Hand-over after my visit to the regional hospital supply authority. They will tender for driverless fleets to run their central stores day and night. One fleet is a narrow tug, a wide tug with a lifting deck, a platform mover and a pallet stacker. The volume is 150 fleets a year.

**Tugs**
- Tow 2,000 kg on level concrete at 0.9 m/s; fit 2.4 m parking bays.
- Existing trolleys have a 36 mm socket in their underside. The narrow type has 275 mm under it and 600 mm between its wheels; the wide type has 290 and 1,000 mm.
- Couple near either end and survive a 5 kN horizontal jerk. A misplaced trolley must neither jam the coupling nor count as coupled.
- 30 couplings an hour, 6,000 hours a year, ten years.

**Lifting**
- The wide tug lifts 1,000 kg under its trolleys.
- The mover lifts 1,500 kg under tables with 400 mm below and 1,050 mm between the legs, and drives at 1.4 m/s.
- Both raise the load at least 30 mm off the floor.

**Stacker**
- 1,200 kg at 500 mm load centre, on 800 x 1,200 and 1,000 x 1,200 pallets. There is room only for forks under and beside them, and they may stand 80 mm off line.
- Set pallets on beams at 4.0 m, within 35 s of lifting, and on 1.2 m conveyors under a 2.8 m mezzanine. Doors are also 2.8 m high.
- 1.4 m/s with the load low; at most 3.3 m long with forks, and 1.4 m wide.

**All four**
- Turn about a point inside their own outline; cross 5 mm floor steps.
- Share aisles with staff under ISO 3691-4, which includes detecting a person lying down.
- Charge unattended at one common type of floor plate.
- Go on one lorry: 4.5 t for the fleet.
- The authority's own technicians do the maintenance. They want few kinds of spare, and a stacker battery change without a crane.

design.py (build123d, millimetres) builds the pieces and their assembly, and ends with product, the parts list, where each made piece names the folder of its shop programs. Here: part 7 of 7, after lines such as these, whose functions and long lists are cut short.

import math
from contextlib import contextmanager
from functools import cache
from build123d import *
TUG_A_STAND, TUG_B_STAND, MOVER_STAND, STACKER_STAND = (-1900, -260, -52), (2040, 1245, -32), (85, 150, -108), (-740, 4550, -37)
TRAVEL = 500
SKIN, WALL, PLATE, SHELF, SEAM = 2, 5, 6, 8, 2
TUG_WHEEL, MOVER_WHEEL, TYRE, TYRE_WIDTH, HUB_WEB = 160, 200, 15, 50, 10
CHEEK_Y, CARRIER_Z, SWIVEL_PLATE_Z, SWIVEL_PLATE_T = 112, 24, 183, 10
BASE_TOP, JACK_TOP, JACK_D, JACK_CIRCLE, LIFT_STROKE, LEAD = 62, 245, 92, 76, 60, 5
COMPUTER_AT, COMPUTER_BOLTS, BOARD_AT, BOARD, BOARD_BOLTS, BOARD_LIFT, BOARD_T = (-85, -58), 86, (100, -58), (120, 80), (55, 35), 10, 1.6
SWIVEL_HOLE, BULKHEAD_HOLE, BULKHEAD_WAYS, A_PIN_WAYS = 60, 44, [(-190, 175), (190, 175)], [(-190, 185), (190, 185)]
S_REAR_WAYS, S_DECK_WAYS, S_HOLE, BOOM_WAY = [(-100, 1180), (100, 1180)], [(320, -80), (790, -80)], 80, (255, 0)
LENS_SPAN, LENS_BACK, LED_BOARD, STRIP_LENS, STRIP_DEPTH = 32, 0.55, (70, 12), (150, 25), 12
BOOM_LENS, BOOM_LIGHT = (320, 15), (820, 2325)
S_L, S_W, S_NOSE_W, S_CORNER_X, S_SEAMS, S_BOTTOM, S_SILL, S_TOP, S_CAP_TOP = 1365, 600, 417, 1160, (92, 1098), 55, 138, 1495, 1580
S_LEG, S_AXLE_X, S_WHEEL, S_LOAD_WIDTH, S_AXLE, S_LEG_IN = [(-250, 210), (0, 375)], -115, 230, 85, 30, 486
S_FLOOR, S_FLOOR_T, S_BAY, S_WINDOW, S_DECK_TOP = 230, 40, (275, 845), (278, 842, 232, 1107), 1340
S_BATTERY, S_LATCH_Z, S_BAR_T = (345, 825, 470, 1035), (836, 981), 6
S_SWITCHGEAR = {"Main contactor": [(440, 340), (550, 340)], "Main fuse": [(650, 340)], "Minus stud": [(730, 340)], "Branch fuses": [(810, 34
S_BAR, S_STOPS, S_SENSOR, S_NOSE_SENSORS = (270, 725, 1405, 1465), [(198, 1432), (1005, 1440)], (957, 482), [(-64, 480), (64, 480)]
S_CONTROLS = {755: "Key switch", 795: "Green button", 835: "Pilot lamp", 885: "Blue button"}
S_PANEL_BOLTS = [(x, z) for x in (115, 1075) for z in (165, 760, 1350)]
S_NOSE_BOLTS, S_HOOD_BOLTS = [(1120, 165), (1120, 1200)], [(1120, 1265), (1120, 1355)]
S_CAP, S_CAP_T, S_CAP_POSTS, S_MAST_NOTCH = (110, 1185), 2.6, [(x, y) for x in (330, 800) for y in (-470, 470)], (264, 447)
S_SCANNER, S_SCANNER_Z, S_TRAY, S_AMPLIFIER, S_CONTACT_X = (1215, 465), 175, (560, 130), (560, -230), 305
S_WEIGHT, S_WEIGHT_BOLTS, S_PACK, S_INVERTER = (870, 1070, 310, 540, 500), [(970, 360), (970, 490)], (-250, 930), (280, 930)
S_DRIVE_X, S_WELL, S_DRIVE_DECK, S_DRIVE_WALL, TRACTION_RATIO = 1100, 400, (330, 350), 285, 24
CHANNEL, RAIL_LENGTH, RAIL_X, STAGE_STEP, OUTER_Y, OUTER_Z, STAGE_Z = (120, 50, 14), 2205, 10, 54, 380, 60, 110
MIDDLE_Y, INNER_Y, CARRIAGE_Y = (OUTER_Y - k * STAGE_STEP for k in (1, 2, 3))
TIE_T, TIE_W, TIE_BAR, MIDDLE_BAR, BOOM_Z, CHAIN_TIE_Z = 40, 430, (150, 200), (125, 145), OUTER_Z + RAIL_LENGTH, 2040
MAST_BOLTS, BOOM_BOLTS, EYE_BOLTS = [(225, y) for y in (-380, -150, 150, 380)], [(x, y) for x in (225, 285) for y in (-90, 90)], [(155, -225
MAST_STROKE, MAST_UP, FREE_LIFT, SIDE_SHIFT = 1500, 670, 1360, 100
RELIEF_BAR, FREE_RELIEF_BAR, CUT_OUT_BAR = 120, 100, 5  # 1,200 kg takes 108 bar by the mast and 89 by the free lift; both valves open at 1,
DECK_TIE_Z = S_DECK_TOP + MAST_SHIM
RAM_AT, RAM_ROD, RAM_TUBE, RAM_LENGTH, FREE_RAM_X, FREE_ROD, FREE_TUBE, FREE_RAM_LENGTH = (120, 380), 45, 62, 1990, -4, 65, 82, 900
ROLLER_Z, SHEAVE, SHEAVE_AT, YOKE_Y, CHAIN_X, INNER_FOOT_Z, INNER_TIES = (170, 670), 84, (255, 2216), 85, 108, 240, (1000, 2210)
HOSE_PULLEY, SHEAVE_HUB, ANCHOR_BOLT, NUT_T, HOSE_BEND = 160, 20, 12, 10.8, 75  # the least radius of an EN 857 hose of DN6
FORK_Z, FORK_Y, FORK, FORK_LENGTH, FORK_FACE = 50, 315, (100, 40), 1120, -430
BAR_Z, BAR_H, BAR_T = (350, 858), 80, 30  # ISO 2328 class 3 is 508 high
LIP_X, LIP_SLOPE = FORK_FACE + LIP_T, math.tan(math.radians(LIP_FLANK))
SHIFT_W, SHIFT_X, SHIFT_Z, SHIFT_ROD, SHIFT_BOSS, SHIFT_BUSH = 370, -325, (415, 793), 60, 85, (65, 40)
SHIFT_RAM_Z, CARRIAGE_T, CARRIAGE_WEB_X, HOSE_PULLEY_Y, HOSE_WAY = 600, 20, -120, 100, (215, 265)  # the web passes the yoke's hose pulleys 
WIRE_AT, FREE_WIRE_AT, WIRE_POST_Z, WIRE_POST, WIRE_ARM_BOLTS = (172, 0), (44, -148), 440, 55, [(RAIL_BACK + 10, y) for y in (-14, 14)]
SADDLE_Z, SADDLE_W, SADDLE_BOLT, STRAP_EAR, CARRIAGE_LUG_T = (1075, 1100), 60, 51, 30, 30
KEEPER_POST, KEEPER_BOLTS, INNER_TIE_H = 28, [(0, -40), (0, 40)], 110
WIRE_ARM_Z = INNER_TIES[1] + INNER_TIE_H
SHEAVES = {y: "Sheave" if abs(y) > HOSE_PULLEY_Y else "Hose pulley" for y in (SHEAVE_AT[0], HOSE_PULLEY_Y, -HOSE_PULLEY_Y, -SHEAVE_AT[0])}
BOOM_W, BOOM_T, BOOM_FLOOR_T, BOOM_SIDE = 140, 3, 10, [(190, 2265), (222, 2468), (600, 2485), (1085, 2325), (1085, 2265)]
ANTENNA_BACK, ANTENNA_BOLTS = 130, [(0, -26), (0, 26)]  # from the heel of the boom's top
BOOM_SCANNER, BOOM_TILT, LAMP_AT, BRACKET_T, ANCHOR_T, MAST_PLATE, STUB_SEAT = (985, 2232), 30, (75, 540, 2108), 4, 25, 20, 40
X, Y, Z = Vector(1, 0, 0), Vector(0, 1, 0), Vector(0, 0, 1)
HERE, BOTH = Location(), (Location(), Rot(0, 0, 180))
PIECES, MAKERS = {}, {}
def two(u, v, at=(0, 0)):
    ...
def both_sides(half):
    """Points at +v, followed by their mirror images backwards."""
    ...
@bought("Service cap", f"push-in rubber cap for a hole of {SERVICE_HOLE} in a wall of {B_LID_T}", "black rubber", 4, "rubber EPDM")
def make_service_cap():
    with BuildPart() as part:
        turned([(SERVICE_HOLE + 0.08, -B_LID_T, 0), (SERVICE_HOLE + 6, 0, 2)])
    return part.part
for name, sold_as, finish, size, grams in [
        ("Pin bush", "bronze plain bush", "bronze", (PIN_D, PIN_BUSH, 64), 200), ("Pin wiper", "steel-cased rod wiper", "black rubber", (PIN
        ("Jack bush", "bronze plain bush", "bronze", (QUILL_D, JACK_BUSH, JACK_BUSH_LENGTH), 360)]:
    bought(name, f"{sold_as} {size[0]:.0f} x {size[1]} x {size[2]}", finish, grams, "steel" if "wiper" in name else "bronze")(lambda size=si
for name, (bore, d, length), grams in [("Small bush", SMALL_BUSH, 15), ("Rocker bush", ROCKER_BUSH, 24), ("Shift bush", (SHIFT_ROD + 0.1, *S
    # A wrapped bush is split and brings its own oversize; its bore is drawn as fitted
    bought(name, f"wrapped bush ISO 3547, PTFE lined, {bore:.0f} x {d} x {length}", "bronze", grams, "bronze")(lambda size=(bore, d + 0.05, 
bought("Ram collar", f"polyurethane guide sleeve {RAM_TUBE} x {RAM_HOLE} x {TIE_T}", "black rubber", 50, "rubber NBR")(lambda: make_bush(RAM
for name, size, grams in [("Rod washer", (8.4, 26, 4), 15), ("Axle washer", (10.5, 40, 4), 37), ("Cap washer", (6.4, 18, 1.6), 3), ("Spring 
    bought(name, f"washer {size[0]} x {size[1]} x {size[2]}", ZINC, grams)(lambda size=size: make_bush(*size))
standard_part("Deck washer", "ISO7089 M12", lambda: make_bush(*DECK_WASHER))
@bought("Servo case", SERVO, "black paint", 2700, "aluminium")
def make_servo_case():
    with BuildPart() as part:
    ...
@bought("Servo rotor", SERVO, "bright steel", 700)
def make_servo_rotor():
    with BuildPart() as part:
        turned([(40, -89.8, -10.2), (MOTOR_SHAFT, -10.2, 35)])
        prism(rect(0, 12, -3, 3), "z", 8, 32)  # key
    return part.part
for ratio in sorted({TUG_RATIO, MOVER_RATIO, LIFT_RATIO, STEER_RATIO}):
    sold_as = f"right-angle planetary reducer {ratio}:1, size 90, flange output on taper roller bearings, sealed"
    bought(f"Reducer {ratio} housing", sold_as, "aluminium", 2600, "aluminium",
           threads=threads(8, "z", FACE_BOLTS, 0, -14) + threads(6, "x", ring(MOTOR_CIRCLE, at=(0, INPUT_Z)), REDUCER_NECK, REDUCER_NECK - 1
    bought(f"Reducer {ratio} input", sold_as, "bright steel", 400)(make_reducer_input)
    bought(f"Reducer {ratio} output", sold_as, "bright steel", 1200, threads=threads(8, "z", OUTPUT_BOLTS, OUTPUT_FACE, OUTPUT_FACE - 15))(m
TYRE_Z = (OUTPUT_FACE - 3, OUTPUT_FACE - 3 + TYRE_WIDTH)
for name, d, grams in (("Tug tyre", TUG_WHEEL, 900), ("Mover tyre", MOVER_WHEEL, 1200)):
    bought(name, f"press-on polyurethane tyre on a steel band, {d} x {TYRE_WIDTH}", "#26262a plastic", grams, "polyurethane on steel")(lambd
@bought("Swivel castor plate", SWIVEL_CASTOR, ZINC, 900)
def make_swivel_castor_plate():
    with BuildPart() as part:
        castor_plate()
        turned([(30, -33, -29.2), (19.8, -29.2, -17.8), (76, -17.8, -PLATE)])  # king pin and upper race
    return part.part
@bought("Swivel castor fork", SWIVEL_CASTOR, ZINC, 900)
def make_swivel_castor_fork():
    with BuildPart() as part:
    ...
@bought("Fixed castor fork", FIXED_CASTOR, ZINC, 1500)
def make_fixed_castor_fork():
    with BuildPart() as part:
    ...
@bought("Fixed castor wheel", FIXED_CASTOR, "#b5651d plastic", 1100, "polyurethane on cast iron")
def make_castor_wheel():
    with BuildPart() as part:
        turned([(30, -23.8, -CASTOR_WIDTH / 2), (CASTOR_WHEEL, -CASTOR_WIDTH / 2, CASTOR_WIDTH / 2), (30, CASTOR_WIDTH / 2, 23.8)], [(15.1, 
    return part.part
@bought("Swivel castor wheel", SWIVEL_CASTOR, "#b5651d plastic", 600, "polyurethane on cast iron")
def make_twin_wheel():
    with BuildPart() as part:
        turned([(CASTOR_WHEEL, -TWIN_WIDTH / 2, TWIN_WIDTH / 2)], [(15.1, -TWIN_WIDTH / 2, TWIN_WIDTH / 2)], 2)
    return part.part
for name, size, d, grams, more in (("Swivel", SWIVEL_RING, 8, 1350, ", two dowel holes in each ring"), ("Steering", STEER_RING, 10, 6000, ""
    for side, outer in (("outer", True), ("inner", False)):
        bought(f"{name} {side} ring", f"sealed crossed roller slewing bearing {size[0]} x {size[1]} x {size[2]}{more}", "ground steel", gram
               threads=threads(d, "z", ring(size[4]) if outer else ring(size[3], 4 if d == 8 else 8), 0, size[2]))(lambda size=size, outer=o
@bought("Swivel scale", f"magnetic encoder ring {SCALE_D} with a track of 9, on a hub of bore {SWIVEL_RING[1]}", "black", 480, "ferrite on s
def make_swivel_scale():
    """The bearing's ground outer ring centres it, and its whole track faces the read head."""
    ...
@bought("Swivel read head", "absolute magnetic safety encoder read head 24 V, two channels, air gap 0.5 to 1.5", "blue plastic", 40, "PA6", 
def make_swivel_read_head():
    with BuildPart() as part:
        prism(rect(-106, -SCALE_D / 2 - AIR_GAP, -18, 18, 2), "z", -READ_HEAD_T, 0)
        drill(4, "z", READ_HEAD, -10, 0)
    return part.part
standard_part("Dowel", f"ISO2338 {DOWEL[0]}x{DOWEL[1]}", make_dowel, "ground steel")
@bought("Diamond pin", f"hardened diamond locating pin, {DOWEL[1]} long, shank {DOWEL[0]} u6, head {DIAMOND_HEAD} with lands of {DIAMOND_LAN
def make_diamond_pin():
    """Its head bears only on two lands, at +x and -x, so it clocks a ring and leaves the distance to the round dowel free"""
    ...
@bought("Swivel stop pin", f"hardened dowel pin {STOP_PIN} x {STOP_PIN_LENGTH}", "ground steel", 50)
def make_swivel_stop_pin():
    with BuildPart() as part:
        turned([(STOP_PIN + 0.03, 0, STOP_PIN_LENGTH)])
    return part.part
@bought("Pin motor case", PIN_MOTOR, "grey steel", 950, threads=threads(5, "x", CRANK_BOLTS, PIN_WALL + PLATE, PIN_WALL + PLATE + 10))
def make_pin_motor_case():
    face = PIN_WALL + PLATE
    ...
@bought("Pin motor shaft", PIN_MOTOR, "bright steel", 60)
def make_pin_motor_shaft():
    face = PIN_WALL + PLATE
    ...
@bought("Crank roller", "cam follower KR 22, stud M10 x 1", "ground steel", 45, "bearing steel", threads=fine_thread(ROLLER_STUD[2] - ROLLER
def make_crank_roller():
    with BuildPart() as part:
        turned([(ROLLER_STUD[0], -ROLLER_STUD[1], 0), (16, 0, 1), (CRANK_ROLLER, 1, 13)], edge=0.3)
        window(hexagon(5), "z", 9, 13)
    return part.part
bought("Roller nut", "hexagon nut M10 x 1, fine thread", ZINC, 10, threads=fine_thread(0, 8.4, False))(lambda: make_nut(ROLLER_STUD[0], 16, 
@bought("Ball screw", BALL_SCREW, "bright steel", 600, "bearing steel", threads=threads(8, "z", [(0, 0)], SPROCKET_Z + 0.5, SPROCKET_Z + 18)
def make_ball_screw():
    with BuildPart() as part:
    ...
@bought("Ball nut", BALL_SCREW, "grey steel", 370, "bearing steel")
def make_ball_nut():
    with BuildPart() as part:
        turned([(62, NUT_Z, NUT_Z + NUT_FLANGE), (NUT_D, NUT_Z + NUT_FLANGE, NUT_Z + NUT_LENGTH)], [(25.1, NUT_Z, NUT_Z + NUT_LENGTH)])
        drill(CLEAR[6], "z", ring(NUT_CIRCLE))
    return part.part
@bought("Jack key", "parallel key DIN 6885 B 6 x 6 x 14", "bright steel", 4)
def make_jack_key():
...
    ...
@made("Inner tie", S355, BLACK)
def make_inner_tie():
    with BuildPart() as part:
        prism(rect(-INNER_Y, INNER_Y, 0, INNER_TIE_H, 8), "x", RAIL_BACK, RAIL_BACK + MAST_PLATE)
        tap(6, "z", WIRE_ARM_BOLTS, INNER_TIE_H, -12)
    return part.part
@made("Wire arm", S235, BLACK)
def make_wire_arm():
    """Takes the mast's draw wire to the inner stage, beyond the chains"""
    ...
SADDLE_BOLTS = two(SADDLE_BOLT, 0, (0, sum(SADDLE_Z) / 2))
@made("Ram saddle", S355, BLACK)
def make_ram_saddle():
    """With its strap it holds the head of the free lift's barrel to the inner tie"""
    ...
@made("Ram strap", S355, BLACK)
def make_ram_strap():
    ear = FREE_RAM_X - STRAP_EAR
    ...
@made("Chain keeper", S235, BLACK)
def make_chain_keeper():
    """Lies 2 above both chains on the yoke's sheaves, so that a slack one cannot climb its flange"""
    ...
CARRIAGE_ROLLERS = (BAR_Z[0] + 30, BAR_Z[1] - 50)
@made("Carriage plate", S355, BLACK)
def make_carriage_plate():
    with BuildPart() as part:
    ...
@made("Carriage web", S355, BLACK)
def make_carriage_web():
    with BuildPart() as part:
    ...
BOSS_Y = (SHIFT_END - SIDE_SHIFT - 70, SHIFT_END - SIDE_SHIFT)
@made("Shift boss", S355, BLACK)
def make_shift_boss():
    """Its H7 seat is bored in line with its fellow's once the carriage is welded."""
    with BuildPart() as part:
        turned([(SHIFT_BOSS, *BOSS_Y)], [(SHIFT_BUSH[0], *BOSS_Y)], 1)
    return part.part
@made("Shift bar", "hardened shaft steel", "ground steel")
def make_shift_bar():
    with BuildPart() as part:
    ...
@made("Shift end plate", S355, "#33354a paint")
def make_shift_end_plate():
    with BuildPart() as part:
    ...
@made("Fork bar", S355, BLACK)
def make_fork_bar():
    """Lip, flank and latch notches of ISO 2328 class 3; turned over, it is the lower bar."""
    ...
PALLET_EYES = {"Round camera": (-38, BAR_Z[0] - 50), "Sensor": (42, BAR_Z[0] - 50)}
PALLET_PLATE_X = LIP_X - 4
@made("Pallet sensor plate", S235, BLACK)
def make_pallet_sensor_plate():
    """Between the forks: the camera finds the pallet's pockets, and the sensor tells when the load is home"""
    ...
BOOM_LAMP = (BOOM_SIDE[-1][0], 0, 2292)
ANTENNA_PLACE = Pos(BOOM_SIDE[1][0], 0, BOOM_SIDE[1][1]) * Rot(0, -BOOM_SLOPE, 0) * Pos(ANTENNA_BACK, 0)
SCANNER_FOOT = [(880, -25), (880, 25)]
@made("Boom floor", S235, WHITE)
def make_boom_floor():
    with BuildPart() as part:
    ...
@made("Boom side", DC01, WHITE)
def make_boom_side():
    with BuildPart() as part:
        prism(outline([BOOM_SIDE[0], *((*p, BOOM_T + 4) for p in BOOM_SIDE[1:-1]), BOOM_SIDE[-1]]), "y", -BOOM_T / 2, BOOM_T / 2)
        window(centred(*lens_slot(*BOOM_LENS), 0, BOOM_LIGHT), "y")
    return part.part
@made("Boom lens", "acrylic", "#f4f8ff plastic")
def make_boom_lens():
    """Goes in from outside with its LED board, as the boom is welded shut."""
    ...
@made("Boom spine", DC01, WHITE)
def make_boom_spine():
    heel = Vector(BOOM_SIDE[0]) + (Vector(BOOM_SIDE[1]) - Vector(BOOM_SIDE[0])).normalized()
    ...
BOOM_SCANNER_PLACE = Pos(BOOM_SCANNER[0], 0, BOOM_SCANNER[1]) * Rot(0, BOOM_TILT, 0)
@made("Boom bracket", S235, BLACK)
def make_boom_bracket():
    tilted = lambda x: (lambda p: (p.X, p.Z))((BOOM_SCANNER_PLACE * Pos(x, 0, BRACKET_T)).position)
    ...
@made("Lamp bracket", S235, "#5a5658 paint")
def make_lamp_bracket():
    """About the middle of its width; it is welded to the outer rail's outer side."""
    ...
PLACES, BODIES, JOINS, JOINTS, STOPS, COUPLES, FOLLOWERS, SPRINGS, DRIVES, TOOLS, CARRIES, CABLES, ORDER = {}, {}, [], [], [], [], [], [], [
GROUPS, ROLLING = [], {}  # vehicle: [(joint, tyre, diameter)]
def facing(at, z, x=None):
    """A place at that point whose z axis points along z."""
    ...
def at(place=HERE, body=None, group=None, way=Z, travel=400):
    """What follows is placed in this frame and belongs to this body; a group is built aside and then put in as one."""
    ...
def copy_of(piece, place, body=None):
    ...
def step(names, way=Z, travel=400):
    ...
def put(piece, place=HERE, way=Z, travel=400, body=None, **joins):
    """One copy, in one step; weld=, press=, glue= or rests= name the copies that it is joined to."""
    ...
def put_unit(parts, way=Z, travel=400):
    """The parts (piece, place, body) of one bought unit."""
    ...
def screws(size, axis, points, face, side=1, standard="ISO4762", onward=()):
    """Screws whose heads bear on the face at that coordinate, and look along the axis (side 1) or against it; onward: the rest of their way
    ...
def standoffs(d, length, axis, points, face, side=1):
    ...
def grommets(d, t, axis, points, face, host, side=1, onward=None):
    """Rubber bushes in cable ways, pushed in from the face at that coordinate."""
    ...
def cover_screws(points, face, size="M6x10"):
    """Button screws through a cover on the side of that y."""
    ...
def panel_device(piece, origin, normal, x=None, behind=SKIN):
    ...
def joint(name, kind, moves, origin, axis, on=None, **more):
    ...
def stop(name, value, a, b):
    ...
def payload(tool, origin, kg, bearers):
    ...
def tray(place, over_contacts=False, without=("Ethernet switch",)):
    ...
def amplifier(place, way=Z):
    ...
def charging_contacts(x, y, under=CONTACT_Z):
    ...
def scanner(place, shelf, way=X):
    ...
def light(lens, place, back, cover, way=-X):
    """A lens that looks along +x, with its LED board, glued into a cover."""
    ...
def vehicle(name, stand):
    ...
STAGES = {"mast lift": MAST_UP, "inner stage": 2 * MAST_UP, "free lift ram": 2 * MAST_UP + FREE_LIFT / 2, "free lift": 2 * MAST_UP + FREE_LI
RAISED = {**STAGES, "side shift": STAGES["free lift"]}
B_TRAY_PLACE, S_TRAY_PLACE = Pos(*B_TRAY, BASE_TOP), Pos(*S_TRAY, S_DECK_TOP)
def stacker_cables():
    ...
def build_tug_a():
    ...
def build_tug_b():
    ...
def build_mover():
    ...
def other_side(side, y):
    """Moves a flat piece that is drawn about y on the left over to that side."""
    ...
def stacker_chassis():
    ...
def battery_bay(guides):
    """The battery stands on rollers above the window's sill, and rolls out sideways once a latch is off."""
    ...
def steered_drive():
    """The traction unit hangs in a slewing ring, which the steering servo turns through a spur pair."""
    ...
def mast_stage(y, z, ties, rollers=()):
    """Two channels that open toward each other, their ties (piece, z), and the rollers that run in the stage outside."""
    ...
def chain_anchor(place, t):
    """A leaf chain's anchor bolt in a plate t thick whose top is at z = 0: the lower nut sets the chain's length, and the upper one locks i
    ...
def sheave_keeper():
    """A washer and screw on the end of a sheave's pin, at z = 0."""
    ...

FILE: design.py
def carriage():
    """The carriage rolls in the inner stage; the fork frame slides across it on two bars."""
    with at(group="carriage frame"):
        web = put("Carriage web")
        for side in (1, -1):
            put("Carriage anchor lug", Pos(0, side * YOKE_Y, CARRIAGE_LUG_Z), X, 60, weld=web)
        for side in (1, -1):
            plate = put("Carriage plate", Pos(0, side * (CARRIAGE_Y - CARRIAGE_T / 2)), Y * side, 60, weld=web)
            for z in CARRIAGE_ROLLERS:
                put("Mast roller", facing((RAIL_X, side * CARRIAGE_Y, z), Y * side), Y * side, 60, weld=plate)
            sleeves = [put("Shift boss", facing((SHIFT_X, 0, z), Y * side), Y * side, 100, weld=plate) for z in SHIFT_Z]
    for side in (1, -1):
        for k, z in enumerate(SHIFT_Z):
            put("Shift bush", facing((SHIFT_X, side * (BOSS_Y[1] - SHIFT_BUSH[1]), z), Y * side), Y * side, 70, press=f"Shift boss-{k + 2 - side}")
    with at(facing((CARRIAGE_WEB_X - CARRIAGE_T, 0, CARRIAGE_BOX_Z), -X, Y)):
        put("Carriage box", travel=100)
        screws("M6x14", "z", two(CARRIAGE_BOX_BOLTS, 0), 4)
    ram = put_unit([("Shift barrel", HERE), ("Shift rod", HERE, "side shift")], -X, 150)
    screws("M10x35", "y", SHIFT_BOLTS, CARRIAGE_Y)
    with at(body="side shift"):
        for z in SHIFT_Z:
            put("Shift bar", facing((SHIFT_X, 0, z), Y), Y, 700)
        with at(group="fork frame", way=-X, travel=200):
            upper = put("Fork bar", Pos(0, 0, BAR_Z[1]))
            ends = [put("Shift end plate", Pos(0, side * (SHIFT_END + CARRIAGE_T / 2)), X, 100, weld=upper) for side in (1, -1)]
            lower = put("Fork bar", Pos(0, 0, BAR_Z[0]) * Rot(180, 0, 0), -X, 100, weld=ends)
            put("Pallet sensor plate", way=-Z, travel=50, weld=lower)
        for side in (1, -1):
            screws("M16x45", "y", [(SHIFT_X, z) for z in SHIFT_Z], side * SHIFT_W, side)
        screws("M10x35", "y", [(SHIFT_X, SHIFT_RAM_Z)], SHIFT_W)
        for piece, p in PALLET_EYES.items():
            panel_device(piece, (PALLET_PLATE_X, *p), -X, Y, LIP_X - PALLET_PLATE_X)
    joint("side shift", "slide", "side shift", (SHIFT_X, 0, SHIFT_Z[1]), Y, range=[-SIDE_SHIFT, SIDE_SHIFT])
    stop("side shift", SIDE_SHIFT, ends[1], sleeves[0])
    stop("side shift", -SIDE_SHIFT, ends[0], "Shift boss-1")
    oil_drive("side shift", ram, 40 ** 2 - 20 ** 2, RELIEF_BAR, 50)


def oil_drive(name, ram, squares, relief, speed):
    """Rates a cylinder by its diameters' squares: at its relief valve for the peak, and just under it, where the overload cut-out stops the pump, for work."""
    force = lambda bar: round(bar / 10 * math.pi / 4 * squares, -2)
    DRIVES.append({"joint": name, "by": ram, "rated": force(relief - CUT_OUT_BAR), "peak": force(relief), "speed": speed, "brake": True})


def height_encoder(place):
    with at(place * Rot(0, 0, 90)):
        put("Height encoder", way=-Y, travel=150)
        screws("M6x14", "z", two(ENCODER_BOLTS, 0), 4, onward=[Y * -200])


def mast():
    """Three stages. Two rams lift the middle one, and chains over its sheaves lift the inner one as far again; a third ram and two chains give the free lift."""
    middle, inner, yoke, car = STAGES
    raised = lambda body: at(Pos(0, 0, RAISED[body]), body=body)
    step([copy_of("Mast shim", Pos(*p, S_DECK_TOP)) for p in MAST_BOLTS], [Z * 10, X * -200])
    with at(group="mast", way=-X, travel=600):
        with at(group="outer stage"):
            rails, ties = mast_stage(OUTER_Y, OUTER_Z, [("Mast foot", S_FLOOR), ("Mast deck tie", DECK_TIE_Z), ("Mast chain tie", CHAIN_TIE_Z), ("Mast boom tie", BOOM_Z - TIE_T)])
            for side, rail in zip((-1, 1), rails):
                put("Lamp bracket", Pos(0, side * (OUTER_Y + LAMP_AT[1] + 60) / 2), Y * side, 60, weld=rail)
        rams = [put_unit([("Mast ram barrel", Pos(*p, RAM_FOOT)), ("Mast ram rod", Pos(*p, RAM_FOOT + MAST_UP), middle)], Z, 2100) for p in both_sides([RAM_AT])]
        screws("M16x60", "z", both_sides([RAM_AT]), S_FLOOR, -1)
        for p in both_sides([RAM_AT]):
            put("Ram collar", Pos(*p, BOOM_Z - TIE_T), Z, 800, glue=ties[-1])
        with raised(middle):
            with at(group="middle stage", travel=1700):
                _, (_, top) = mast_stage(MIDDLE_Y, STAGE_Z, [("Middle foot tie", 300), ("Middle top tie", STAGE_TOP - TIE_T)], ROLLER_Z)
                plate = put("Sheave plate", way=X, travel=100, weld=top)
                for y in SHEAVES:
                    put("Sheave stub", facing((MIDDLE_BAR[0], y, SHEAVE_AT[1]), -X), X, 60, weld=plate)
                for y, piece in SHEAVES.items():
                    with at(facing((MIDDLE_BAR[0] - 2 - SHEAVE_HUB, y, SHEAVE_AT[1]), -X, Z)):
                        put(piece, Pos(0, 0, -SHEAVE_HUB), [Z * 21, X * -170, Z * -200])
                        sheave_keeper()
            screws("M16x60", "z", both_sides([RAM_AT]), STAGE_TOP)
            step([copy_of("Eye bolt", Pos(*p, STAGE_TOP)) for p in EYE_BOLTS], Z, 40)
        for side in (1, -1):
            with at(Pos(0, side * ANCHOR_Y, CHAIN_TIE_Z)):
                with at(group="chain anchor", way=[Z * -60, X * 200]):
                    put("Chain anchor")
                    chain_anchor(Pos(CHAIN_X, 0), ANCHOR_T)
                screws("M12x50", "z", ANCHOR_BOLTS, -ANCHOR_T, -1)
        with raised(inner):
            with at(group="inner stage", way=-Z, travel=3700):
                _, (_, tie, _) = mast_stage(INNER_Y, STAGE_Z, [("Inner foot", 0), *(("Inner tie", z) for z in INNER_TIES)], ROLLER_Z)
                for side in (1, -1):
                    put("Inner anchor lug", Pos(0, side * YOKE_Y, INNER_TIES[0]), -X, 60, weld=tie)
                put("Ram saddle", way=-X, travel=100, weld=tie)
                for side in (1, -1):
                    chain_anchor(Pos(FREE_RAM_X + CHAIN_REACH, side * YOKE_Y, INNER_TIES[0] + ANCHOR_T) * Rot(0, 0, 90), ANCHOR_T)
                    chain_anchor(Pos(CHAIN_X, side * (SHEAVE_AT[0] - CHAIN_REACH), INNER_FOOT_Z), TIE_T)
                with at(Pos(FREE_RAM_X, 0, INNER_FOOT_Z)):
                    free_ram = put_unit([("Free lift barrel", Rot(0, 0, -90)), ("Free lift rod", Pos(0, 0, FREE_LIFT / 2), yoke)], -X, 200)
                    screws("M16x60", "z", [(0, 0)], -TIE_T, -1)
                    for side in (1, -1):
                        with at(facing((0, side * YOKE_END, YOKE_PIN[0][1] + FREE_LIFT / 2), Y * side, X), body=yoke):
                            put("Sheave", Pos(0, 0, -SHEAVE_HUB) * Rot(180, 0, 0), Z, 70)
                            put("Hose pulley", Pos(0, 0, -SHEAVE_HUB), [Z * 25, X * -300])
                            sheave_keeper()
                    with at(Pos(0, 0, YOKE_TOP + FREE_LIFT / 2), body=yoke):
                        standoffs(8, KEEPER_POST, "z", KEEPER_BOLTS, 0)
                        put("Chain keeper", Pos(0, 0, KEEPER_POST), travel=60)
                        screws("M8x16", "z", KEEPER_BOLTS, KEEPER_POST + PLATE)
                put("Ram strap", way=-X, travel=100)
                screws("M8x45", "x", SADDLE_BOLTS, FREE_RAM_X - STRAP_EAR, -1)
                height_encoder(Pos(*FREE_ENCODER, INNER_FOOT_Z))
            put("Wire arm", Pos(0, 0, WIRE_ARM_Z), travel=30)
            screws("M6x14", "z", WIRE_ARM_BOLTS, WIRE_ARM_Z + PLATE)
        with raised(car):
            with at(group="carriage", way=-Z, travel=3700):
                carriage()
                for side in (1, -1):
                    chain_anchor(Pos(FREE_RAM_X - CHAIN_REACH, side * YOKE_Y, CARRIAGE_LUG_Z + CARRIAGE_LUG_T) * Rot(0, 0, 90), CARRIAGE_LUG_T)
            standoffs(6, WIRE_POST, "y", [(FREE_WIRE_AT[0], WIRE_POST_Z)], -SHIFT_FACE)  # the free lift's draw wire hooks on here
        height_encoder(Pos(*MAST_ENCODER, DECK_TIE_Z + TIE_T))
    screws("M16x70", "z", MAST_BOLTS, S_FLOOR_UNDER, -1)
    screws("M16x65", "z", MAST_BOLTS, DECK_TIE_Z + TIE_T)
    with at(Pos(0, 0, RAISED[car]), body="side shift"):
        forks = [put("Fork", Pos(0, side * FORK_Y), Y * side, 150, rests="Fork bar-1") for side in (1, -1)]  # each hangs on the upper bar by its weight
        step([copy_of("Fork latch", Pos(LATCH_AT[0], side * FORK_Y, FORK_TOP)) for side in (1, -1)], Z, 50)
        payload(forks[0], (FORK_FACE - FORK[1] - 500, 0, FORK_Z + FORK[1]), 1200, forks)
    stroke = [-MAST_UP, MAST_STROKE - MAST_UP]
    joint(middle, "slide", middle, (*RAM_AT, RAM_FOOT + RAM_LENGTH), Z, range=stroke)
    joint(inner, "slide", inner, (RAIL_X, MIDDLE_Y - 30, ROLLER_Z[1] + RAISED[inner]), Z, on=middle, range=stroke)
    joint(yoke, "slide", yoke, (FREE_RAM_X, 0, INNER_FOOT_Z + FREE_RAM_LENGTH + RAISED[inner]), Z, on=inner, range=[-FREE_LIFT / 2, 0])
    joint(car, "slide", car, (RAIL_X, INNER_Y - 30, CARRIAGE_ROLLERS[1] + RAISED[car]), Z, on=inner, range=[-FREE_LIFT, 0])
    COUPLES.append({"follows": inner, "drive": middle, "ratio": 1, "cable": True})
    COUPLES.append({"follows": car, "drive": yoke, "ratio": 2, "cable": True})
    oil_drive(middle, rams[0], 2 * RAM_ROD ** 2, RELIEF_BAR, 70)
    oil_drive(yoke, free_ram, FREE_ROD ** 2, FREE_RELIEF_BAR, 70)


def boom():
    with at(group="boom", way=X):
        floor = put("Boom floor")
        sides = [put("Boom side", Pos(0, side * (BOOM_W - BOOM_T / 2)), Y * side, 30, weld=floor) for side in (1, -1)]
        put("Boom spine", weld=sides)
        for side, cover in zip((1, -1), sides):
            light("Boom lens", Pos(BOOM_LIGHT[0], side * (BOOM_W - BOOM_T), BOOM_LIGHT[1]) * Rot(0, 0, side * 90), -STRIP_DEPTH, cover, X)
        grommets(BULKHEAD_HOLE, BOOM_FLOOR_T, "z", [BOOM_WAY], BOOM_Z, floor, -1)
        panel_device("Amber lamp", BOOM_LAMP, X, Y, BOOM_T)
        with at(ANTENNA_PLACE):
            put("Antenna", travel=60)
            screws("M4x10", "z", ANTENNA_BOLTS, 4, 1, "ISO7380")
        with at(group="boom scanner", way=-Z, travel=100):
            put("Boom bracket")
            scanner(BOOM_SCANNER_PLACE, BRACKET_T)
        screws("M6x10", "z", SCANNER_FOOT, BOOM_Z - BRACKET_T, -1)
    screws("M10x50", "z", BOOM_BOLTS, BOOM_Z - TIE_T, -1)
    for side in (1, -1):
        panel_device("Amber lamp", (LAMP_AT[0], side * LAMP_AT[1], LAMP_AT[2]), -Z, Y, WALL)

def stacker_covers():
    bar = (sum(S_BAR[:2]) / 2, sum(S_BAR[2:]) / 2)
    for side in (1, -1):
        out, on_face = Y * side, lambda x, z: (x, side * S_W, z)
        with at(group="side panel", way=out, travel=100):
            panel = put("Stacker panel", other_side(side, S_W - SKIN / 2))
            lens = put("Light bar", facing((bar[0], side * S_OUT, bar[1]), out, X), -out, 30, glue=panel)
            for x in (-BAR_LEDS[0], BAR_LEDS[0]):
                put("LED board", facing((bar[0] + x, side * (S_OUT - S_BAR_T - BOARD_T), bar[1] + BAR_LEDS[1]), out, X), -out, 30, glue=lens)
            for piece, p in [*(("Stop button", p) for p in S_STOPS), ("Round camera", S_SENSOR), *((piece, (x, bar[1])) for x, piece in S_CONTROLS.items())]:
                panel_device(piece, on_face(*p), out)
        cover_screws(S_PANEL_BOLTS, side * S_W)
    with at(group="stacker nose", way=X):
        put("Stacker nose")
        for y, z in S_NOSE_SENSORS:
            panel_device("Round camera", (S_L, y, z), X)
    with at(group="hood", way=X):
        hood = put("Stacker hood")
        with at(CONSOLE.location):
            put("Stacker console", way=Y, weld=hood)
            put("Touch display", Pos(*DISPLAY_AT), travel=50)
            screws("M5x8", "z", two(*DISPLAY_BOLTS[0], DISPLAY_AT), -SKIN, -1)
        for side in (1, -1):
            slot = corner_plane(side).location * Pos(*HOOD_LIGHT, side * SKIN) * Rot(0, 0, HOOD_LIGHT_TILT)
            light("Strip lens", slot * facing((0, 0, 0), Y, -Z * side), -STRIP_DEPTH, hood)
    for side in (1, -1):
        cover_screws(S_NOSE_BOLTS + S_HOOD_BOLTS, side * S_W)
    put("Stacker cap", way=[Z * 100, X * 1200])
    step([copy_of("Cap washer", Pos(*p, S_CAP_TOP)) for p in S_CAP_POSTS], Z, 20)
    screws("M6x12", "z", S_CAP_POSTS, S_CAP_TOP + 1.6, 1, "ISO7380")


def build_stacker():
    guides = stacker_chassis()
    with at(Pos(S_DRIVE_X, 0)):
        steered_drive()
    mast()
    for piece, place, size, bolts, foot in (("Power pack", S_PACK, "M10x20", PACK_BOLTS, 6), ("Inverter", S_INVERTER, "M8x25", INVERTER_BOLTS, 10)):
        with at(facing((S_FRONT_X, *place), X, Y)):
            put(piece, travel=500)
            screws(size, "z", bolts, foot)
    with at(facing((S_FRONT_X, *S_PACK), X, Y)):
        step([copy_of("Pressure sensor", facing((-VALVE_BLOCK / 2, *p), -X)) for p in GAUGE_PORTS], -X, 20)
    charging_contacts(S_CONTACT_X, 0)
    tray(S_TRAY_PLACE, without=SMALL_SWITCHGEAR)
    for piece, places in S_SWITCHGEAR.items():
        for p in places:
            put(piece, Pos(*p, S_DECK_TOP) * Rot(0, 0, 90))
            screws("M6x14", "z", two(0, SWITCHGEAR_BOLTS, p), S_DECK_TOP + 4)
    amplifier(Pos(*S_AMPLIFIER, S_DECK_TOP))
    boom()
    battery_bay(guides)
    stacker_covers()
    stacker_cables()

def copies(piece):
    return [place * MAKERS[piece]() for place in PLACES[piece]]


if __name__ == "__main__":
    for name, stand, build in (("stacker", STACKER_STAND, build_stacker), ("tug A", TUG_A_STAND, build_tug_a), ("tug B", TUG_B_STAND, build_tug_b), ("mover", MOVER_STAND, build_mover)):
        with vehicle(name, stand):
            build()
    assembly = Compound(children=[
        *copies("Service cap"),  # Service cap
        *copies("Pin bush"),  # Pin bush
        *copies("Pin wiper"),  # Pin wiper
        *copies("Jack bush"),  # Jack bush
        *copies("Small bush"),  # Small bush
        *copies("Rocker bush"),  # Rocker bush
        *copies("Shift bush"),  # Shift bush
        *copies("Ram collar"),  # Ram collar
        *copies("Rod washer"),  # Rod washer
        *copies("Axle washer"),  # Axle washer
        *copies("Cap washer"),  # Cap washer
        *copies("Spring washer"),  # Spring washer
        *copies("Deck washer"),  # Deck washer
        *copies("Servo case"),  # Servo case
        *copies("Servo rotor"),  # Servo rotor
        *copies("Reducer 15 housing"),  # Reducer 15 housing
        *copies("Reducer 15 input"),  # Reducer 15 input
        *copies("Reducer 15 output"),  # Reducer 15 output
        *copies("Reducer 20 housing"),  # Reducer 20 housing
        *copies("Reducer 20 input"),  # Reducer 20 input
        *copies("Reducer 20 output"),  # Reducer 20 output
        *copies("Reducer 25 housing"),  # Reducer 25 housing
        *copies("Reducer 25 input"),  # Reducer 25 input
        *copies("Reducer 25 output"),  # Reducer 25 output
        *copies("Tug tyre"),  # Tug tyre
        *copies("Mover tyre"),  # Mover tyre
        *copies("Swivel castor plate"),  # Swivel castor plate
        *copies("Swivel castor fork"),  # Swivel castor fork
        *copies("Fixed castor fork"),  # Fixed castor fork
        *copies("Fixed castor wheel"),  # Fixed castor wheel
        *copies("Swivel castor wheel"),  # Swivel castor wheel
        *copies("Swivel outer ring"),  # Swivel outer ring
        *copies("Swivel inner ring"),  # Swivel inner ring
        *copies("Steering outer ring"),  # Steering outer ring
        *copies("Steering inner ring"),  # Steering inner ring
        *copies("Swivel scale"),  # Swivel scale
        *copies("Swivel read head"),  # Swivel read head
        *copies("Dowel"),  # Dowel
        *copies("Diamond pin"),  # Diamond pin
        *copies("Swivel stop pin"),  # Swivel stop pin
        *copies("Pin motor case"),  # Pin motor case
        *copies("Pin motor shaft"),  # Pin motor shaft
        *copies("Crank roller"),  # Crank roller
        *copies("Roller nut"),  # Roller nut
        *copies("Ball screw"),  # Ball screw
        *copies("Ball nut"),  # Ball nut
        *copies("Jack key"),  # Jack key
        *copies("Jack bearing inner ring"),  # Jack bearing inner ring
        *copies("Jack bearing outer ring"),  # Jack bearing outer ring
        *copies("Jack sprocket"),  # Jack sprocket
        *copies("Drive sprocket"),  # Drive sprocket
        *copies("Mover chain"),  # Mover chain
        *copies("Tug B chain"),  # Tug B chain
        *copies("Stop button"),  # Stop button
        *copies("Blue button"),  # Blue button
        *copies("Green button"),  # Green button
        *copies("Key switch"),  # Key switch
        *copies("Pilot lamp"),  # Pilot lamp
        *copies("Socket"),  # Socket
        *copies("Sensor"),  # Sensor
        *copies("Round camera"),  # Round camera
        *copies("Panel nut"),  # Panel nut
        *copies("Small display"),  # Small display
        *copies("Spot lamp"),  # Spot lamp
        *copies("Scanner"),  # Scanner
        *copies("Battery"),  # Battery
        *copies("Amplifier"),  # Amplifier
        *copies("Computer"),  # Computer
        *copies("Charging contacts"),  # Charging contacts
        *copies("Limit switch"),  # Limit switch
        *copies("Pin switch"),  # Pin switch
        *copies("Switch nut"),  # Switch nut
        *copies("Top-hat rail"),  # Top-hat rail
        *copies("Safety controller"),  # Safety controller
        *copies("Motion monitor"),  # Motion monitor
        *copies("IO module"),  # IO module
        *copies("Converter"),  # Converter
        *copies("Contactor"),  # Contactor
        *copies("Fuse holder"),  # Fuse holder
        *copies("Minus block"),  # Minus block
        *copies("Control fuse"),  # Control fuse
        *copies("Ethernet switch"),  # Ethernet switch
        *copies("Tug hub"),  # Tug hub
        *copies("Mover hub"),  # Mover hub
        *copies("Carrier floor"),  # Carrier floor
        *copies("Pendulum eye"),  # Pendulum eye
        *copies("Pendulum hanger"),  # Pendulum hanger
        *copies("Carrier roof"),  # Carrier roof
        *copies("Carrier cheek"),  # Carrier cheek
        *copies("Pivot block"),  # Pivot block
        *copies("Pendulum pin"),  # Pendulum pin
        *copies("Guide sleeve"),  # Guide sleeve
        *copies("Guide rod"),  # Guide rod
        *copies("Drive spring"),  # Drive spring
        *copies("Swivel plate"),  # Swivel plate
        *copies("Hanger plate"),  # Hanger plate
        *copies("Swivel bridge"),  # Swivel bridge
        *copies("Swivel stop"),  # Swivel stop
        *copies("Bogie swivel stop"),  # Bogie swivel stop
        *copies("Tow pin"),  # Tow pin
        *copies("Pin foot"),  # Pin foot
        *copies("Spring peg"),  # Spring peg
        *copies("Pin spring"),  # Pin spring
        *copies("Pin guide"),  # Pin guide
        *copies("Pin gusset"),  # Pin gusset
        *copies("Pin crank"),  # Pin crank
        *copies("Jack housing"),  # Jack housing
        *copies("Jack quill"),  # Jack quill
        *copies("Slide plate"),  # Slide plate
        *copies("Tension lug"),  # Tension lug
        *copies("Chain slide"),  # Chain slide
        *copies("Tray"),  # Tray
        *copies("Distribution board"),  # Distribution board
        *copies("LED board"),  # LED board
        *copies("Strip lens"),  # Strip lens
        *copies("Tug A base"),  # Tug A base
        *copies("Tug A weight"),  # Tug A weight
        *copies("Tug A front weight"),  # Tug A front weight
        *copies("Tug A wall"),  # Tug A wall
        *copies("Tug A swivel bulkhead"),  # Tug A swivel bulkhead
        *copies("Tug A pin bulkhead"),  # Tug A pin bulkhead
        *copies("Tug A shelf"),  # Tug A shelf
        *copies("Tug A arch"),  # Tug A arch
        *copies("Tug A long cover"),  # Tug A long cover
        *copies("Tug A short cover"),  # Tug A short cover
        *copies("Tug A nose"),  # Tug A nose
        *copies("Tug A bumper"),  # Tug A bumper
        *copies("Tug A sill"),  # Tug A sill
        *copies("Tug A lens"),  # Tug A lens
        *copies("Tug A console"),  # Tug A console
        *copies("Tug A left cap"),  # Tug A left cap
        *copies("Tug A right cap"),  # Tug A right cap
        *copies("Tug A deck"),  # Tug A deck
        *copies("Tug B base"),  # Tug B base
        *copies("Tug B wall"),  # Tug B wall
        *copies("Tug B swivel bulkhead"),  # Tug B swivel bulkhead
        *copies("Tug B stay"),  # Tug B stay
        *copies("Tug B pin bulkhead"),  # Tug B pin bulkhead
        *copies("Tug B shelf"),  # Tug B shelf
        *copies("Tug B brace"),  # Tug B brace
        *copies("Bogie lug"),  # Bogie lug
        *copies("Bogie arm"),  # Bogie arm
        *copies("Bogie bridge"),  # Bogie bridge
        *copies("Bogie shelf"),  # Bogie shelf
        *copies("Tug B chain pan"),  # Tug B chain pan
        *copies("Tug B scanner shelf"),  # Tug B scanner shelf
        *copies("Tug B low cover"),  # Tug B low cover
        *copies("Tug B high cover"),  # Tug B high cover
        *copies("Tug B guard"),  # Tug B guard
        *copies("Tug B end cover"),  # Tug B end cover
        *copies("Tug B lens"),  # Tug B lens
        *copies("Tug B lid"),  # Tug B lid
        *copies("Tug B apron"),  # Tug B apron
        *copies("Tug B deck"),  # Tug B deck
        *copies("Tug B deck end"),  # Tug B deck end
        *copies("Tug B deck bar"),  # Tug B deck bar
        *copies("Mover base"),  # Mover base
        *copies("Mover inner wall"),  # Mover inner wall
        *copies("Mover side wall"),  # Mover side wall
        *copies("Mover end wall"),  # Mover end wall
        *copies("Mover wing"),  # Mover wing
        *copies("Mover rib"),  # Mover rib
        *copies("Mover chain pan"),  # Mover chain pan
        *copies("Mover castor shelf"),  # Mover castor shelf
        *copies("Mover ledge"),  # Mover ledge
        *copies("Mover brow"),  # Mover brow
        *copies("Mover sill"),  # Mover sill
        *copies("Mover skirt"),  # Mover skirt
        *copies("Mover top frame"),  # Mover top frame
        *copies("Mover scanner shelf"),  # Mover scanner shelf
        *copies("Rocker outer cheek"),  # Rocker outer cheek
        *copies("Rocker inner cheek"),  # Rocker inner cheek
        *copies("Rocker web"),  # Rocker web
        *copies("Rocker tube"),  # Rocker tube
        *copies("Rocker pin"),  # Rocker pin
        *copies("Mover low cover"),  # Mover low cover
        *copies("Mover switch plate"),  # Mover switch plate
        *copies("Mover high cover"),  # Mover high cover
        *copies("Mover lens"),  # Mover lens
        *copies("Mover rim"),  # Mover rim
        *copies("Mover deck"),  # Mover deck
        *copies("Mover deck rib"),  # Mover deck rib
        *copies("Mover lift frame"),  # Mover lift frame
        *copies("Rail post"),  # Rail post
        *copies("Rail"),  # Rail
        *copies("Rail rib"),  # Rail rib
        *copies("Rail pad"),  # Rail pad
        *copies("Rail guard"),  # Rail guard
        *copies("Traction motor case"),  # Traction motor case
        *copies("Traction motor rotor"),  # Traction motor rotor
        *copies("Traction gearbox housing"),  # Traction gearbox housing
        *copies("Traction gearbox input"),  # Traction gearbox input
        *copies("Traction gearbox lay shaft"),  # Traction gearbox lay shaft
        *copies("Traction gearbox output"),  # Traction gearbox output
        *copies("Traction wheel"),  # Traction wheel
        *copies("Load wheel"),  # Load wheel
        *copies("Load wheel brake"),  # Load wheel brake
        *copies("Bed roller"),  # Bed roller
        *copies("Bed roller axle"),  # Bed roller axle
        *copies("Mast ram barrel"),  # Mast ram barrel
        *copies("Free lift barrel"),  # Free lift barrel
        *copies("Mast ram rod"),  # Mast ram rod
        *copies("Free lift rod"),  # Free lift rod
        *copies("Sheave"),  # Sheave
        *copies("Hose pulley"),  # Hose pulley
        *copies("Anchor bolt"),  # Anchor bolt
        *copies("Anchor nut"),  # Anchor nut
        *copies("Mast roller"),  # Mast roller
        *copies("Shift barrel"),  # Shift barrel
        *copies("Shift rod"),  # Shift rod
        *copies("Eye bolt"),  # Eye bolt
        *copies("Power pack"),  # Power pack
        *copies("Pressure sensor"),  # Pressure sensor
        *copies("Inverter"),  # Inverter
        *copies("Truck battery"),  # Truck battery
        *copies("Main contactor"),  # Main contactor
        *copies("Main fuse"),  # Main fuse
        *copies("Minus stud"),  # Minus stud
        *copies("Branch fuses"),  # Branch fuses
        *copies("Carriage box"),  # Carriage box
        *copies("Fork"),  # Fork
        *copies("Fork latch"),  # Fork latch
        *copies("Touch display"),  # Touch display
        *copies("Amber lamp"),  # Amber lamp
        *copies("Height encoder"),  # Height encoder
        *copies("Stacker floor"),  # Stacker floor
        *copies("Stacker side"),  # Stacker side
        *copies("Stacker leg plate"),  # Stacker leg plate
        *copies("Sill stay"),  # Sill stay
        *copies("Rear scanner arm"),  # Rear scanner arm
        *copies("Collector bracket"),  # Collector bracket
        *copies("Stacker leg cover"),  # Stacker leg cover
        *copies("Stacker rear bulkhead"),  # Stacker rear bulkhead
        *copies("Stacker front bulkhead"),  # Stacker front bulkhead
        *copies("Stacker deck"),  # Stacker deck
        *copies("Stacker drive wall"),  # Stacker drive wall
        *copies("Stacker drive deck"),  # Stacker drive deck
        *copies("Stacker scanner shelf"),  # Stacker scanner shelf
        *copies("Counterweight"),  # Counterweight
        *copies("Load axle"),  # Load axle
        *copies("Battery guide"),  # Battery guide
        *copies("Battery latch"),  # Battery latch
        *copies("Steering gear"),  # Steering gear
        *copies("Steering pinion"),  # Steering pinion
        *copies("Steering plate"),  # Steering plate
        *copies("Stacker panel"),  # Stacker panel
        *copies("Light bar"),  # Light bar
        *copies("Stacker nose"),  # Stacker nose
        *copies("Stacker hood"),  # Stacker hood
        *copies("Stacker console"),  # Stacker console
        *copies("Stacker bumper"),  # Stacker bumper
        *copies("Stacker sill"),  # Stacker sill
        *copies("Stacker cap"),  # Stacker cap
        *copies("Stacker back"),  # Stacker back
        *copies("Cap post"),  # Cap post
        *copies("Mast rail"),  # Mast rail
        *copies("Mast foot"),  # Mast foot
        *copies("Mast deck tie"),  # Mast deck tie
        *copies("Mast shim"),  # Mast shim
        *copies("Mast boom tie"),  # Mast boom tie
        *copies("Mast chain tie"),  # Mast chain tie
        *copies("Chain anchor"),  # Chain anchor
        *copies("Inner anchor lug"),  # Inner anchor lug
        *copies("Carriage anchor lug"),  # Carriage anchor lug
        *copies("Middle foot tie"),  # Middle foot tie
        *copies("Middle top tie"),  # Middle top tie
        *copies("Sheave plate"),  # Sheave plate
        *copies("Sheave stub"),  # Sheave stub
        *copies("Inner foot"),  # Inner foot
        *copies("Inner tie"),  # Inner tie
        *copies("Wire arm"),  # Wire arm
        *copies("Ram saddle"),  # Ram saddle
        *copies("Ram strap"),  # Ram strap
        *copies("Chain keeper"),  # Chain keeper
        *copies("Carriage plate"),  # Carriage plate
        *copies("Carriage web"),  # Carriage web
        *copies("Shift boss"),  # Shift boss
        *copies("Shift bar"),  # Shift bar
        *copies("Shift end plate"),  # Shift end plate
        *copies("Fork bar"),  # Fork bar
        *copies("Pallet sensor plate"),  # Pallet sensor plate
        *copies("Boom floor"),  # Boom floor
        *copies("Boom side"),  # Boom side
        *copies("Boom lens"),  # Boom lens
        *copies("Boom spine"),  # Boom spine
        *copies("Antenna"),  # Antenna
        *copies("Boom bracket"),  # Boom bracket
        *copies("Lamp bracket"),  # Lamp bracket
        *copies("Grommet 30x40"),  # Grommet 30x40
        *copies("Grommet 80x10"),  # Grommet 80x10
        *copies("Grommet 80x15"),  # Grommet 80x15
        *copies("Cap screw M8x30"),  # Cap screw M8x30
        *copies("Button screw M10x20"),  # Button screw M10x20
        *copies("Cap screw M5x16"),  # Cap screw M5x16
        *copies("Cap screw M16x70"),  # Cap screw M16x70
        *copies("Cap screw M5x20"),  # Cap screw M5x20
        *copies("Cap screw M10x40"),  # Cap screw M10x40
        *copies("Cap screw M10x30"),  # Cap screw M10x30
        *copies("Cap screw M10x35"),  # Cap screw M10x35
        *copies("Button screw M10x35"),  # Button screw M10x35
        *copies("Cap screw M6x20"),  # Cap screw M6x20
        *copies("Cap screw M8x16"),  # Cap screw M8x16
        *copies("Cap screw M8x20"),  # Cap screw M8x20
        *copies("Cap screw M16x60"),  # Cap screw M16x60
        *copies("Cap screw M12x50"),  # Cap screw M12x50
        *copies("Cap screw M6x14"),  # Cap screw M6x14
        *copies("Cap screw M16x45"),  # Cap screw M16x45
        *copies("Standoff M8x28"),  # Standoff M8x28
        *copies("Cap screw M8x45"),  # Cap screw M8x45
        *copies("Standoff M6x55"),  # Standoff M6x55
        *copies("Cap screw M16x65"),  # Cap screw M16x65
        *copies("Cap screw M10x20"),  # Cap screw M10x20
        *copies("Cap screw M8x25"),  # Cap screw M8x25
        *copies("Cap screw M5x10"),  # Cap screw M5x10
        *copies("Button screw M4x5"),  # Button screw M4x5
        *copies("Cap screw M4x8"),  # Cap screw M4x8
        *copies("Standoff M3x10"),  # Standoff M3x10
        *copies("Cap screw M3x6"),  # Cap screw M3x6
        *copies("Grommet 44x10"),  # Grommet 44x10
        *copies("Cap screw M5x14"),  # Cap screw M5x14
        *copies("Cap screw M6x10"),  # Cap screw M6x10
        *copies("Cap screw M10x50"),  # Cap screw M10x50
        *copies("Button screw M6x10"),  # Button screw M6x10
        *copies("Cap screw M5x8"),  # Cap screw M5x8
        *copies("Button screw M6x12"),  # Button screw M6x12
        *copies("Grommet 44x6"),  # Grommet 44x6
        *copies("Set screw M5x12"),  # Set screw M5x12
        *copies("Cap screw M8x14"),  # Cap screw M8x14
        *copies("Grommet 60x8"),  # Grommet 60x8
        *copies("Cap screw M4x16"),  # Cap screw M4x16
        *copies("Grommet 60x10"),  # Grommet 60x10
        *copies("Button screw M8x25"),  # Button screw M8x25
        *copies("Countersunk screw M6x16"),  # Countersunk screw M6x16
        *copies("Grommet 30x11"),  # Grommet 30x11
        *copies("Button screw M6x8"),  # Button screw M6x8
        *copies("Standoff M6x66"),  # Standoff M6x66
        *copies("Standoff M5x52"),  # Standoff M5x52
        *copies("Cap screw M5x12"),  # Cap screw M5x12
        *copies("Button screw M5x10"),  # Button screw M5x10
        *copies("Standoff M5x15"),  # Standoff M5x15
        *copies("Grommet 30x6"),  # Grommet 30x6
        *copies("Button screw M8x16"),  # Button screw M8x16
        *copies("Countersunk screw M8x20"),  # Countersunk screw M8x20
        *copies("Set screw M8x40"),  # Set screw M8x40
        *copies("Button screw M8x30"),  # Button screw M8x30
        *copies("Standoff M5x22"),  # Standoff M5x22
        *copies("Button screw M5x16"),  # Button screw M5x16
        *copies("Standoff M5x35"),  # Standoff M5x35
        *copies("Standoff M5x28"),  # Standoff M5x28
        *copies("Standoff M6x44"),  # Standoff M6x44
        *copies("Standoff M4x44"),  # Standoff M4x44
        *copies("Button screw M4x10"),  # Button screw M4x10
        *copies("Standoff M6x104"),  # Standoff M6x104
        *copies("Standoff M4x104"),  # Standoff M4x104
        *copies("Cap screw M12x30"),  # Cap screw M12x30
        *copies("Cap screw M12x60"),  # Cap screw M12x60
        *copies("Button screw M5x12"),  # Button screw M5x12
    ])

    ahead = lambda stand: Vector(math.cos(math.radians(stand[2])), math.sin(math.radians(stand[2])))
    drive_off, turn_drives = {"stacker drive wheel": -round(math.degrees(2 * TRAVEL / S_WHEEL))}, {"stacker steering": 60}
    for name, stand in (("tug A", TUG_A_STAND), ("tug B", TUG_B_STAND), ("mover", MOVER_STAND)):
        path = (ahead(stand) + ahead(STACKER_STAND)) * TRAVEL
        joint(f"{name} travel", "slide", f"{name} frame", (*stand[:2], 0), path.normalized(), on="stacker frame", range=[0, math.ceil(path.length)], loose=True)
        drive_off |= {f"{name} travel": round(path.length), **{wheel: round(math.degrees(2 * TRAVEL / d)) for wheel, _, d in ROLLING[name]}}
    for name in ("tug A", "tug B"):
        spin = round(45 * (CHEEK_Y + sum(TYRE_Z) / 2) / (TUG_WHEEL / 2))
        turn_drives |= {f"{name} swivel": 45, f"{name} left wheel": drive_off[f"{name} left wheel"] - spin, f"{name} right wheel": drive_off[f"{name} right wheel"] + spin}
    take_loads = {**{f"tug {tug} {end} pin crank": 180 for tug in "AB" for end in ("front", "rear")}, "tug B deck": LIFT_STROKE, "mover rails": LIFT_STROKE}

    product = {
        "name": "Fleet of autonomous mobile robots: two tugs, a platform mover and a stacker",
        "yearly": 150,
        "pieces": {name: PIECES[name] for name in PLACES},
        "bodies": BODIES,
        "joins": JOINS,  # Screws are class 12.9 (button and countersunk 10.9) and go in with threadlocker, which no join names
        "joints": JOINTS,
        "stops": STOPS,
        "couples": COUPLES,
        "followers": FOLLOWERS,
        "springs": SPRINGS,
        "rolls": {"along": list(ahead(STACKER_STAND)), "wheels": [[wheel, tyre] for wheel, tyre, _ in ROLLING["stacker"]], "driven_by": "stacker drive wheel"},
        "drives": DRIVES,
        "tools": TOOLS,
        "carries": CARRIES,
        # Rails of each tug and the mover:
        #   48 V plus: battery (60 Ah, 120 A peak), fuse 125 A, two contactors in series, amplifiers (2 x 20 A, 50 A peak); minus returns through the minus block; 16 mm2.
        #   The charging contacts (40 A) join at the fuse and the minus block, also in 16 mm2. So does the control fuse of 10 A, ahead of the contactors, so that a stop
        #   leaves the controls alive; the converter's lead of 2.5 mm2 begins behind it. One key switch works the battery's own main switch, and so turns the whole vehicle off.
        #   24 V, 10 A: the converter feeds the safety controller, and the distribution board with a 2 A fuse and the CAN pair for each branch.
        #   Each servo has one hybrid cable from its amplifier: three phases of 2.5 mm2, brake and encoder.
        #   On the computer's CAN bus: amplifiers, the pin motors' own drivers, motion monitor, IO module, small displays and pendant sockets. Scan data come by Ethernet (green).
        #   The IO module reads push buttons, distance sensors and the lift's limit switch, and switches each lamp and LED board.
        #   Each tow pin's switch goes to its motor's driver; a tug tows only while the pin itself reads up. Beyond 45 degrees of steering, tug A's pull is held to 800 N.
        # Rails of the stacker:
        #   48 V: battery (400 Ah), fuse 300 A, two contactors of 300 A, inverter (2 x 150 A); 175 A rated and 250 A peak in 70 mm2; minus returns through the minus stud.
        #   Each thinner lead has a fuse at its start: steering amplifier 40 A (behind the contactors) and charging 80 A, each with a plus and a minus of 16 mm2; converter 10 A.
        #   The inverter drives the traction motor (40 A), the pump (110 A), the traction brake and the valves.
        #   24 V, 10 A: as above, with the touch display, the load wheels' brakes (2 x 30 W), and the Ethernet switch, which serves four scanners and feeds five cameras.
        #   On the CAN bus too: the shift cylinder's sensor, and the carriage box, which reads the fork tips and the pallet sensor. The computer's radio has its antenna on the boom.
        # Stop circuit (yellow): the stop buttons (2 NC), the other key switches (pendant mode, brake release) and every scanner (2 OSSD) are inputs of the safety controller.
        #   Its motion monitor has two channels from each of these: wheel speeds and the stacker's steering (the safe encoder outputs of amplifiers and inverter), a tug's swivel
        #   read head, both height encoders and both pressure sensors. From speed, direction and steering the controller picks each scanner's field, in the scanner's yellow lead:
        #   the stopping distance and 0.3 m, so 2.2 m at the stacker's 1.6 m/s. The docking fields, which leave out a pallet or a trolley's legs, are given only under 0.3 m/s.
        #   Its safe outputs each have a lead of their own: to the coil of each contactor, whose mirror contact comes back in the same lead; to the safe stop inputs
        #   of amplifiers, inverter and pin motors; and to both stages of the load wheels' brakes.
        #   A stop is ramped by the motors and watched (SS1 of IEC 61800-5-2); then the torque goes off, the contactors open and the spring brakes close.
        # The stacker's stability:
        #   With the forks over 500 it may do 0.3 m/s, and its ramp is 0.3 m/s2. If the ramp fails, or the supply, the load wheels' first stage brakes at 0.043 g; with the rated load
        #   at full lift it would begin to tip at 0.056 g. The second stage, which the controller's hold-up keeps open, closes only with the forks under 500 or at a standstill.
        #   The pressure sensors weigh the load in the first 100 of lift. Lifting stops at 5 bar over the rated load's pressure, or at 10 bar over what was weighed (forks under a beam).
        #   Lowering stops when the pressure falls under that of the empty carriage, or the height stops following the valve (forks on a beam, slack chains).
        # The frames are not part of any circuit. Sockets that no cable reaches are spare, and so is the onward pad of the last LED board in a row.
        # All but the single 48 V leads have several cores, and loop through the devices on their way, each on cores of its own; cores, ties and tie mounts are left out
        # Oil runs from the power pack to each cylinder in a hose, and in steel tube where it is clamped to a mast stage: 90 bar lift the rated load by the free lift, 110 bar by the mast.
        "cables": CABLES,
        "order": ORDER,
        "show": [{"light": True, "move": {**take_loads, "mast lift": -MAST_UP}, "seconds": 1.5},
                 {"move": {"free lift ram": -FREE_LIFT / 2}, "seconds": 1.2},
                 {"move": drive_off, "seconds": 2},
                 {"move": {**turn_drives, "free lift ram": 0, "side shift": SIDE_SHIFT}, "seconds": 1.5},
                 {"move": {**dict.fromkeys(take_loads, 0), "mast lift": MAST_STROKE / 2, "side shift": -SIDE_SHIFT}, "seconds": 1.8}],
        "spec": {"grams": 3_450_000,
                 "volts": 48,
                 "loads": [{"on": "Tow pin-1", "newtons": 5000, "way": list(-ahead(TUG_A_STAND))}]},
    }
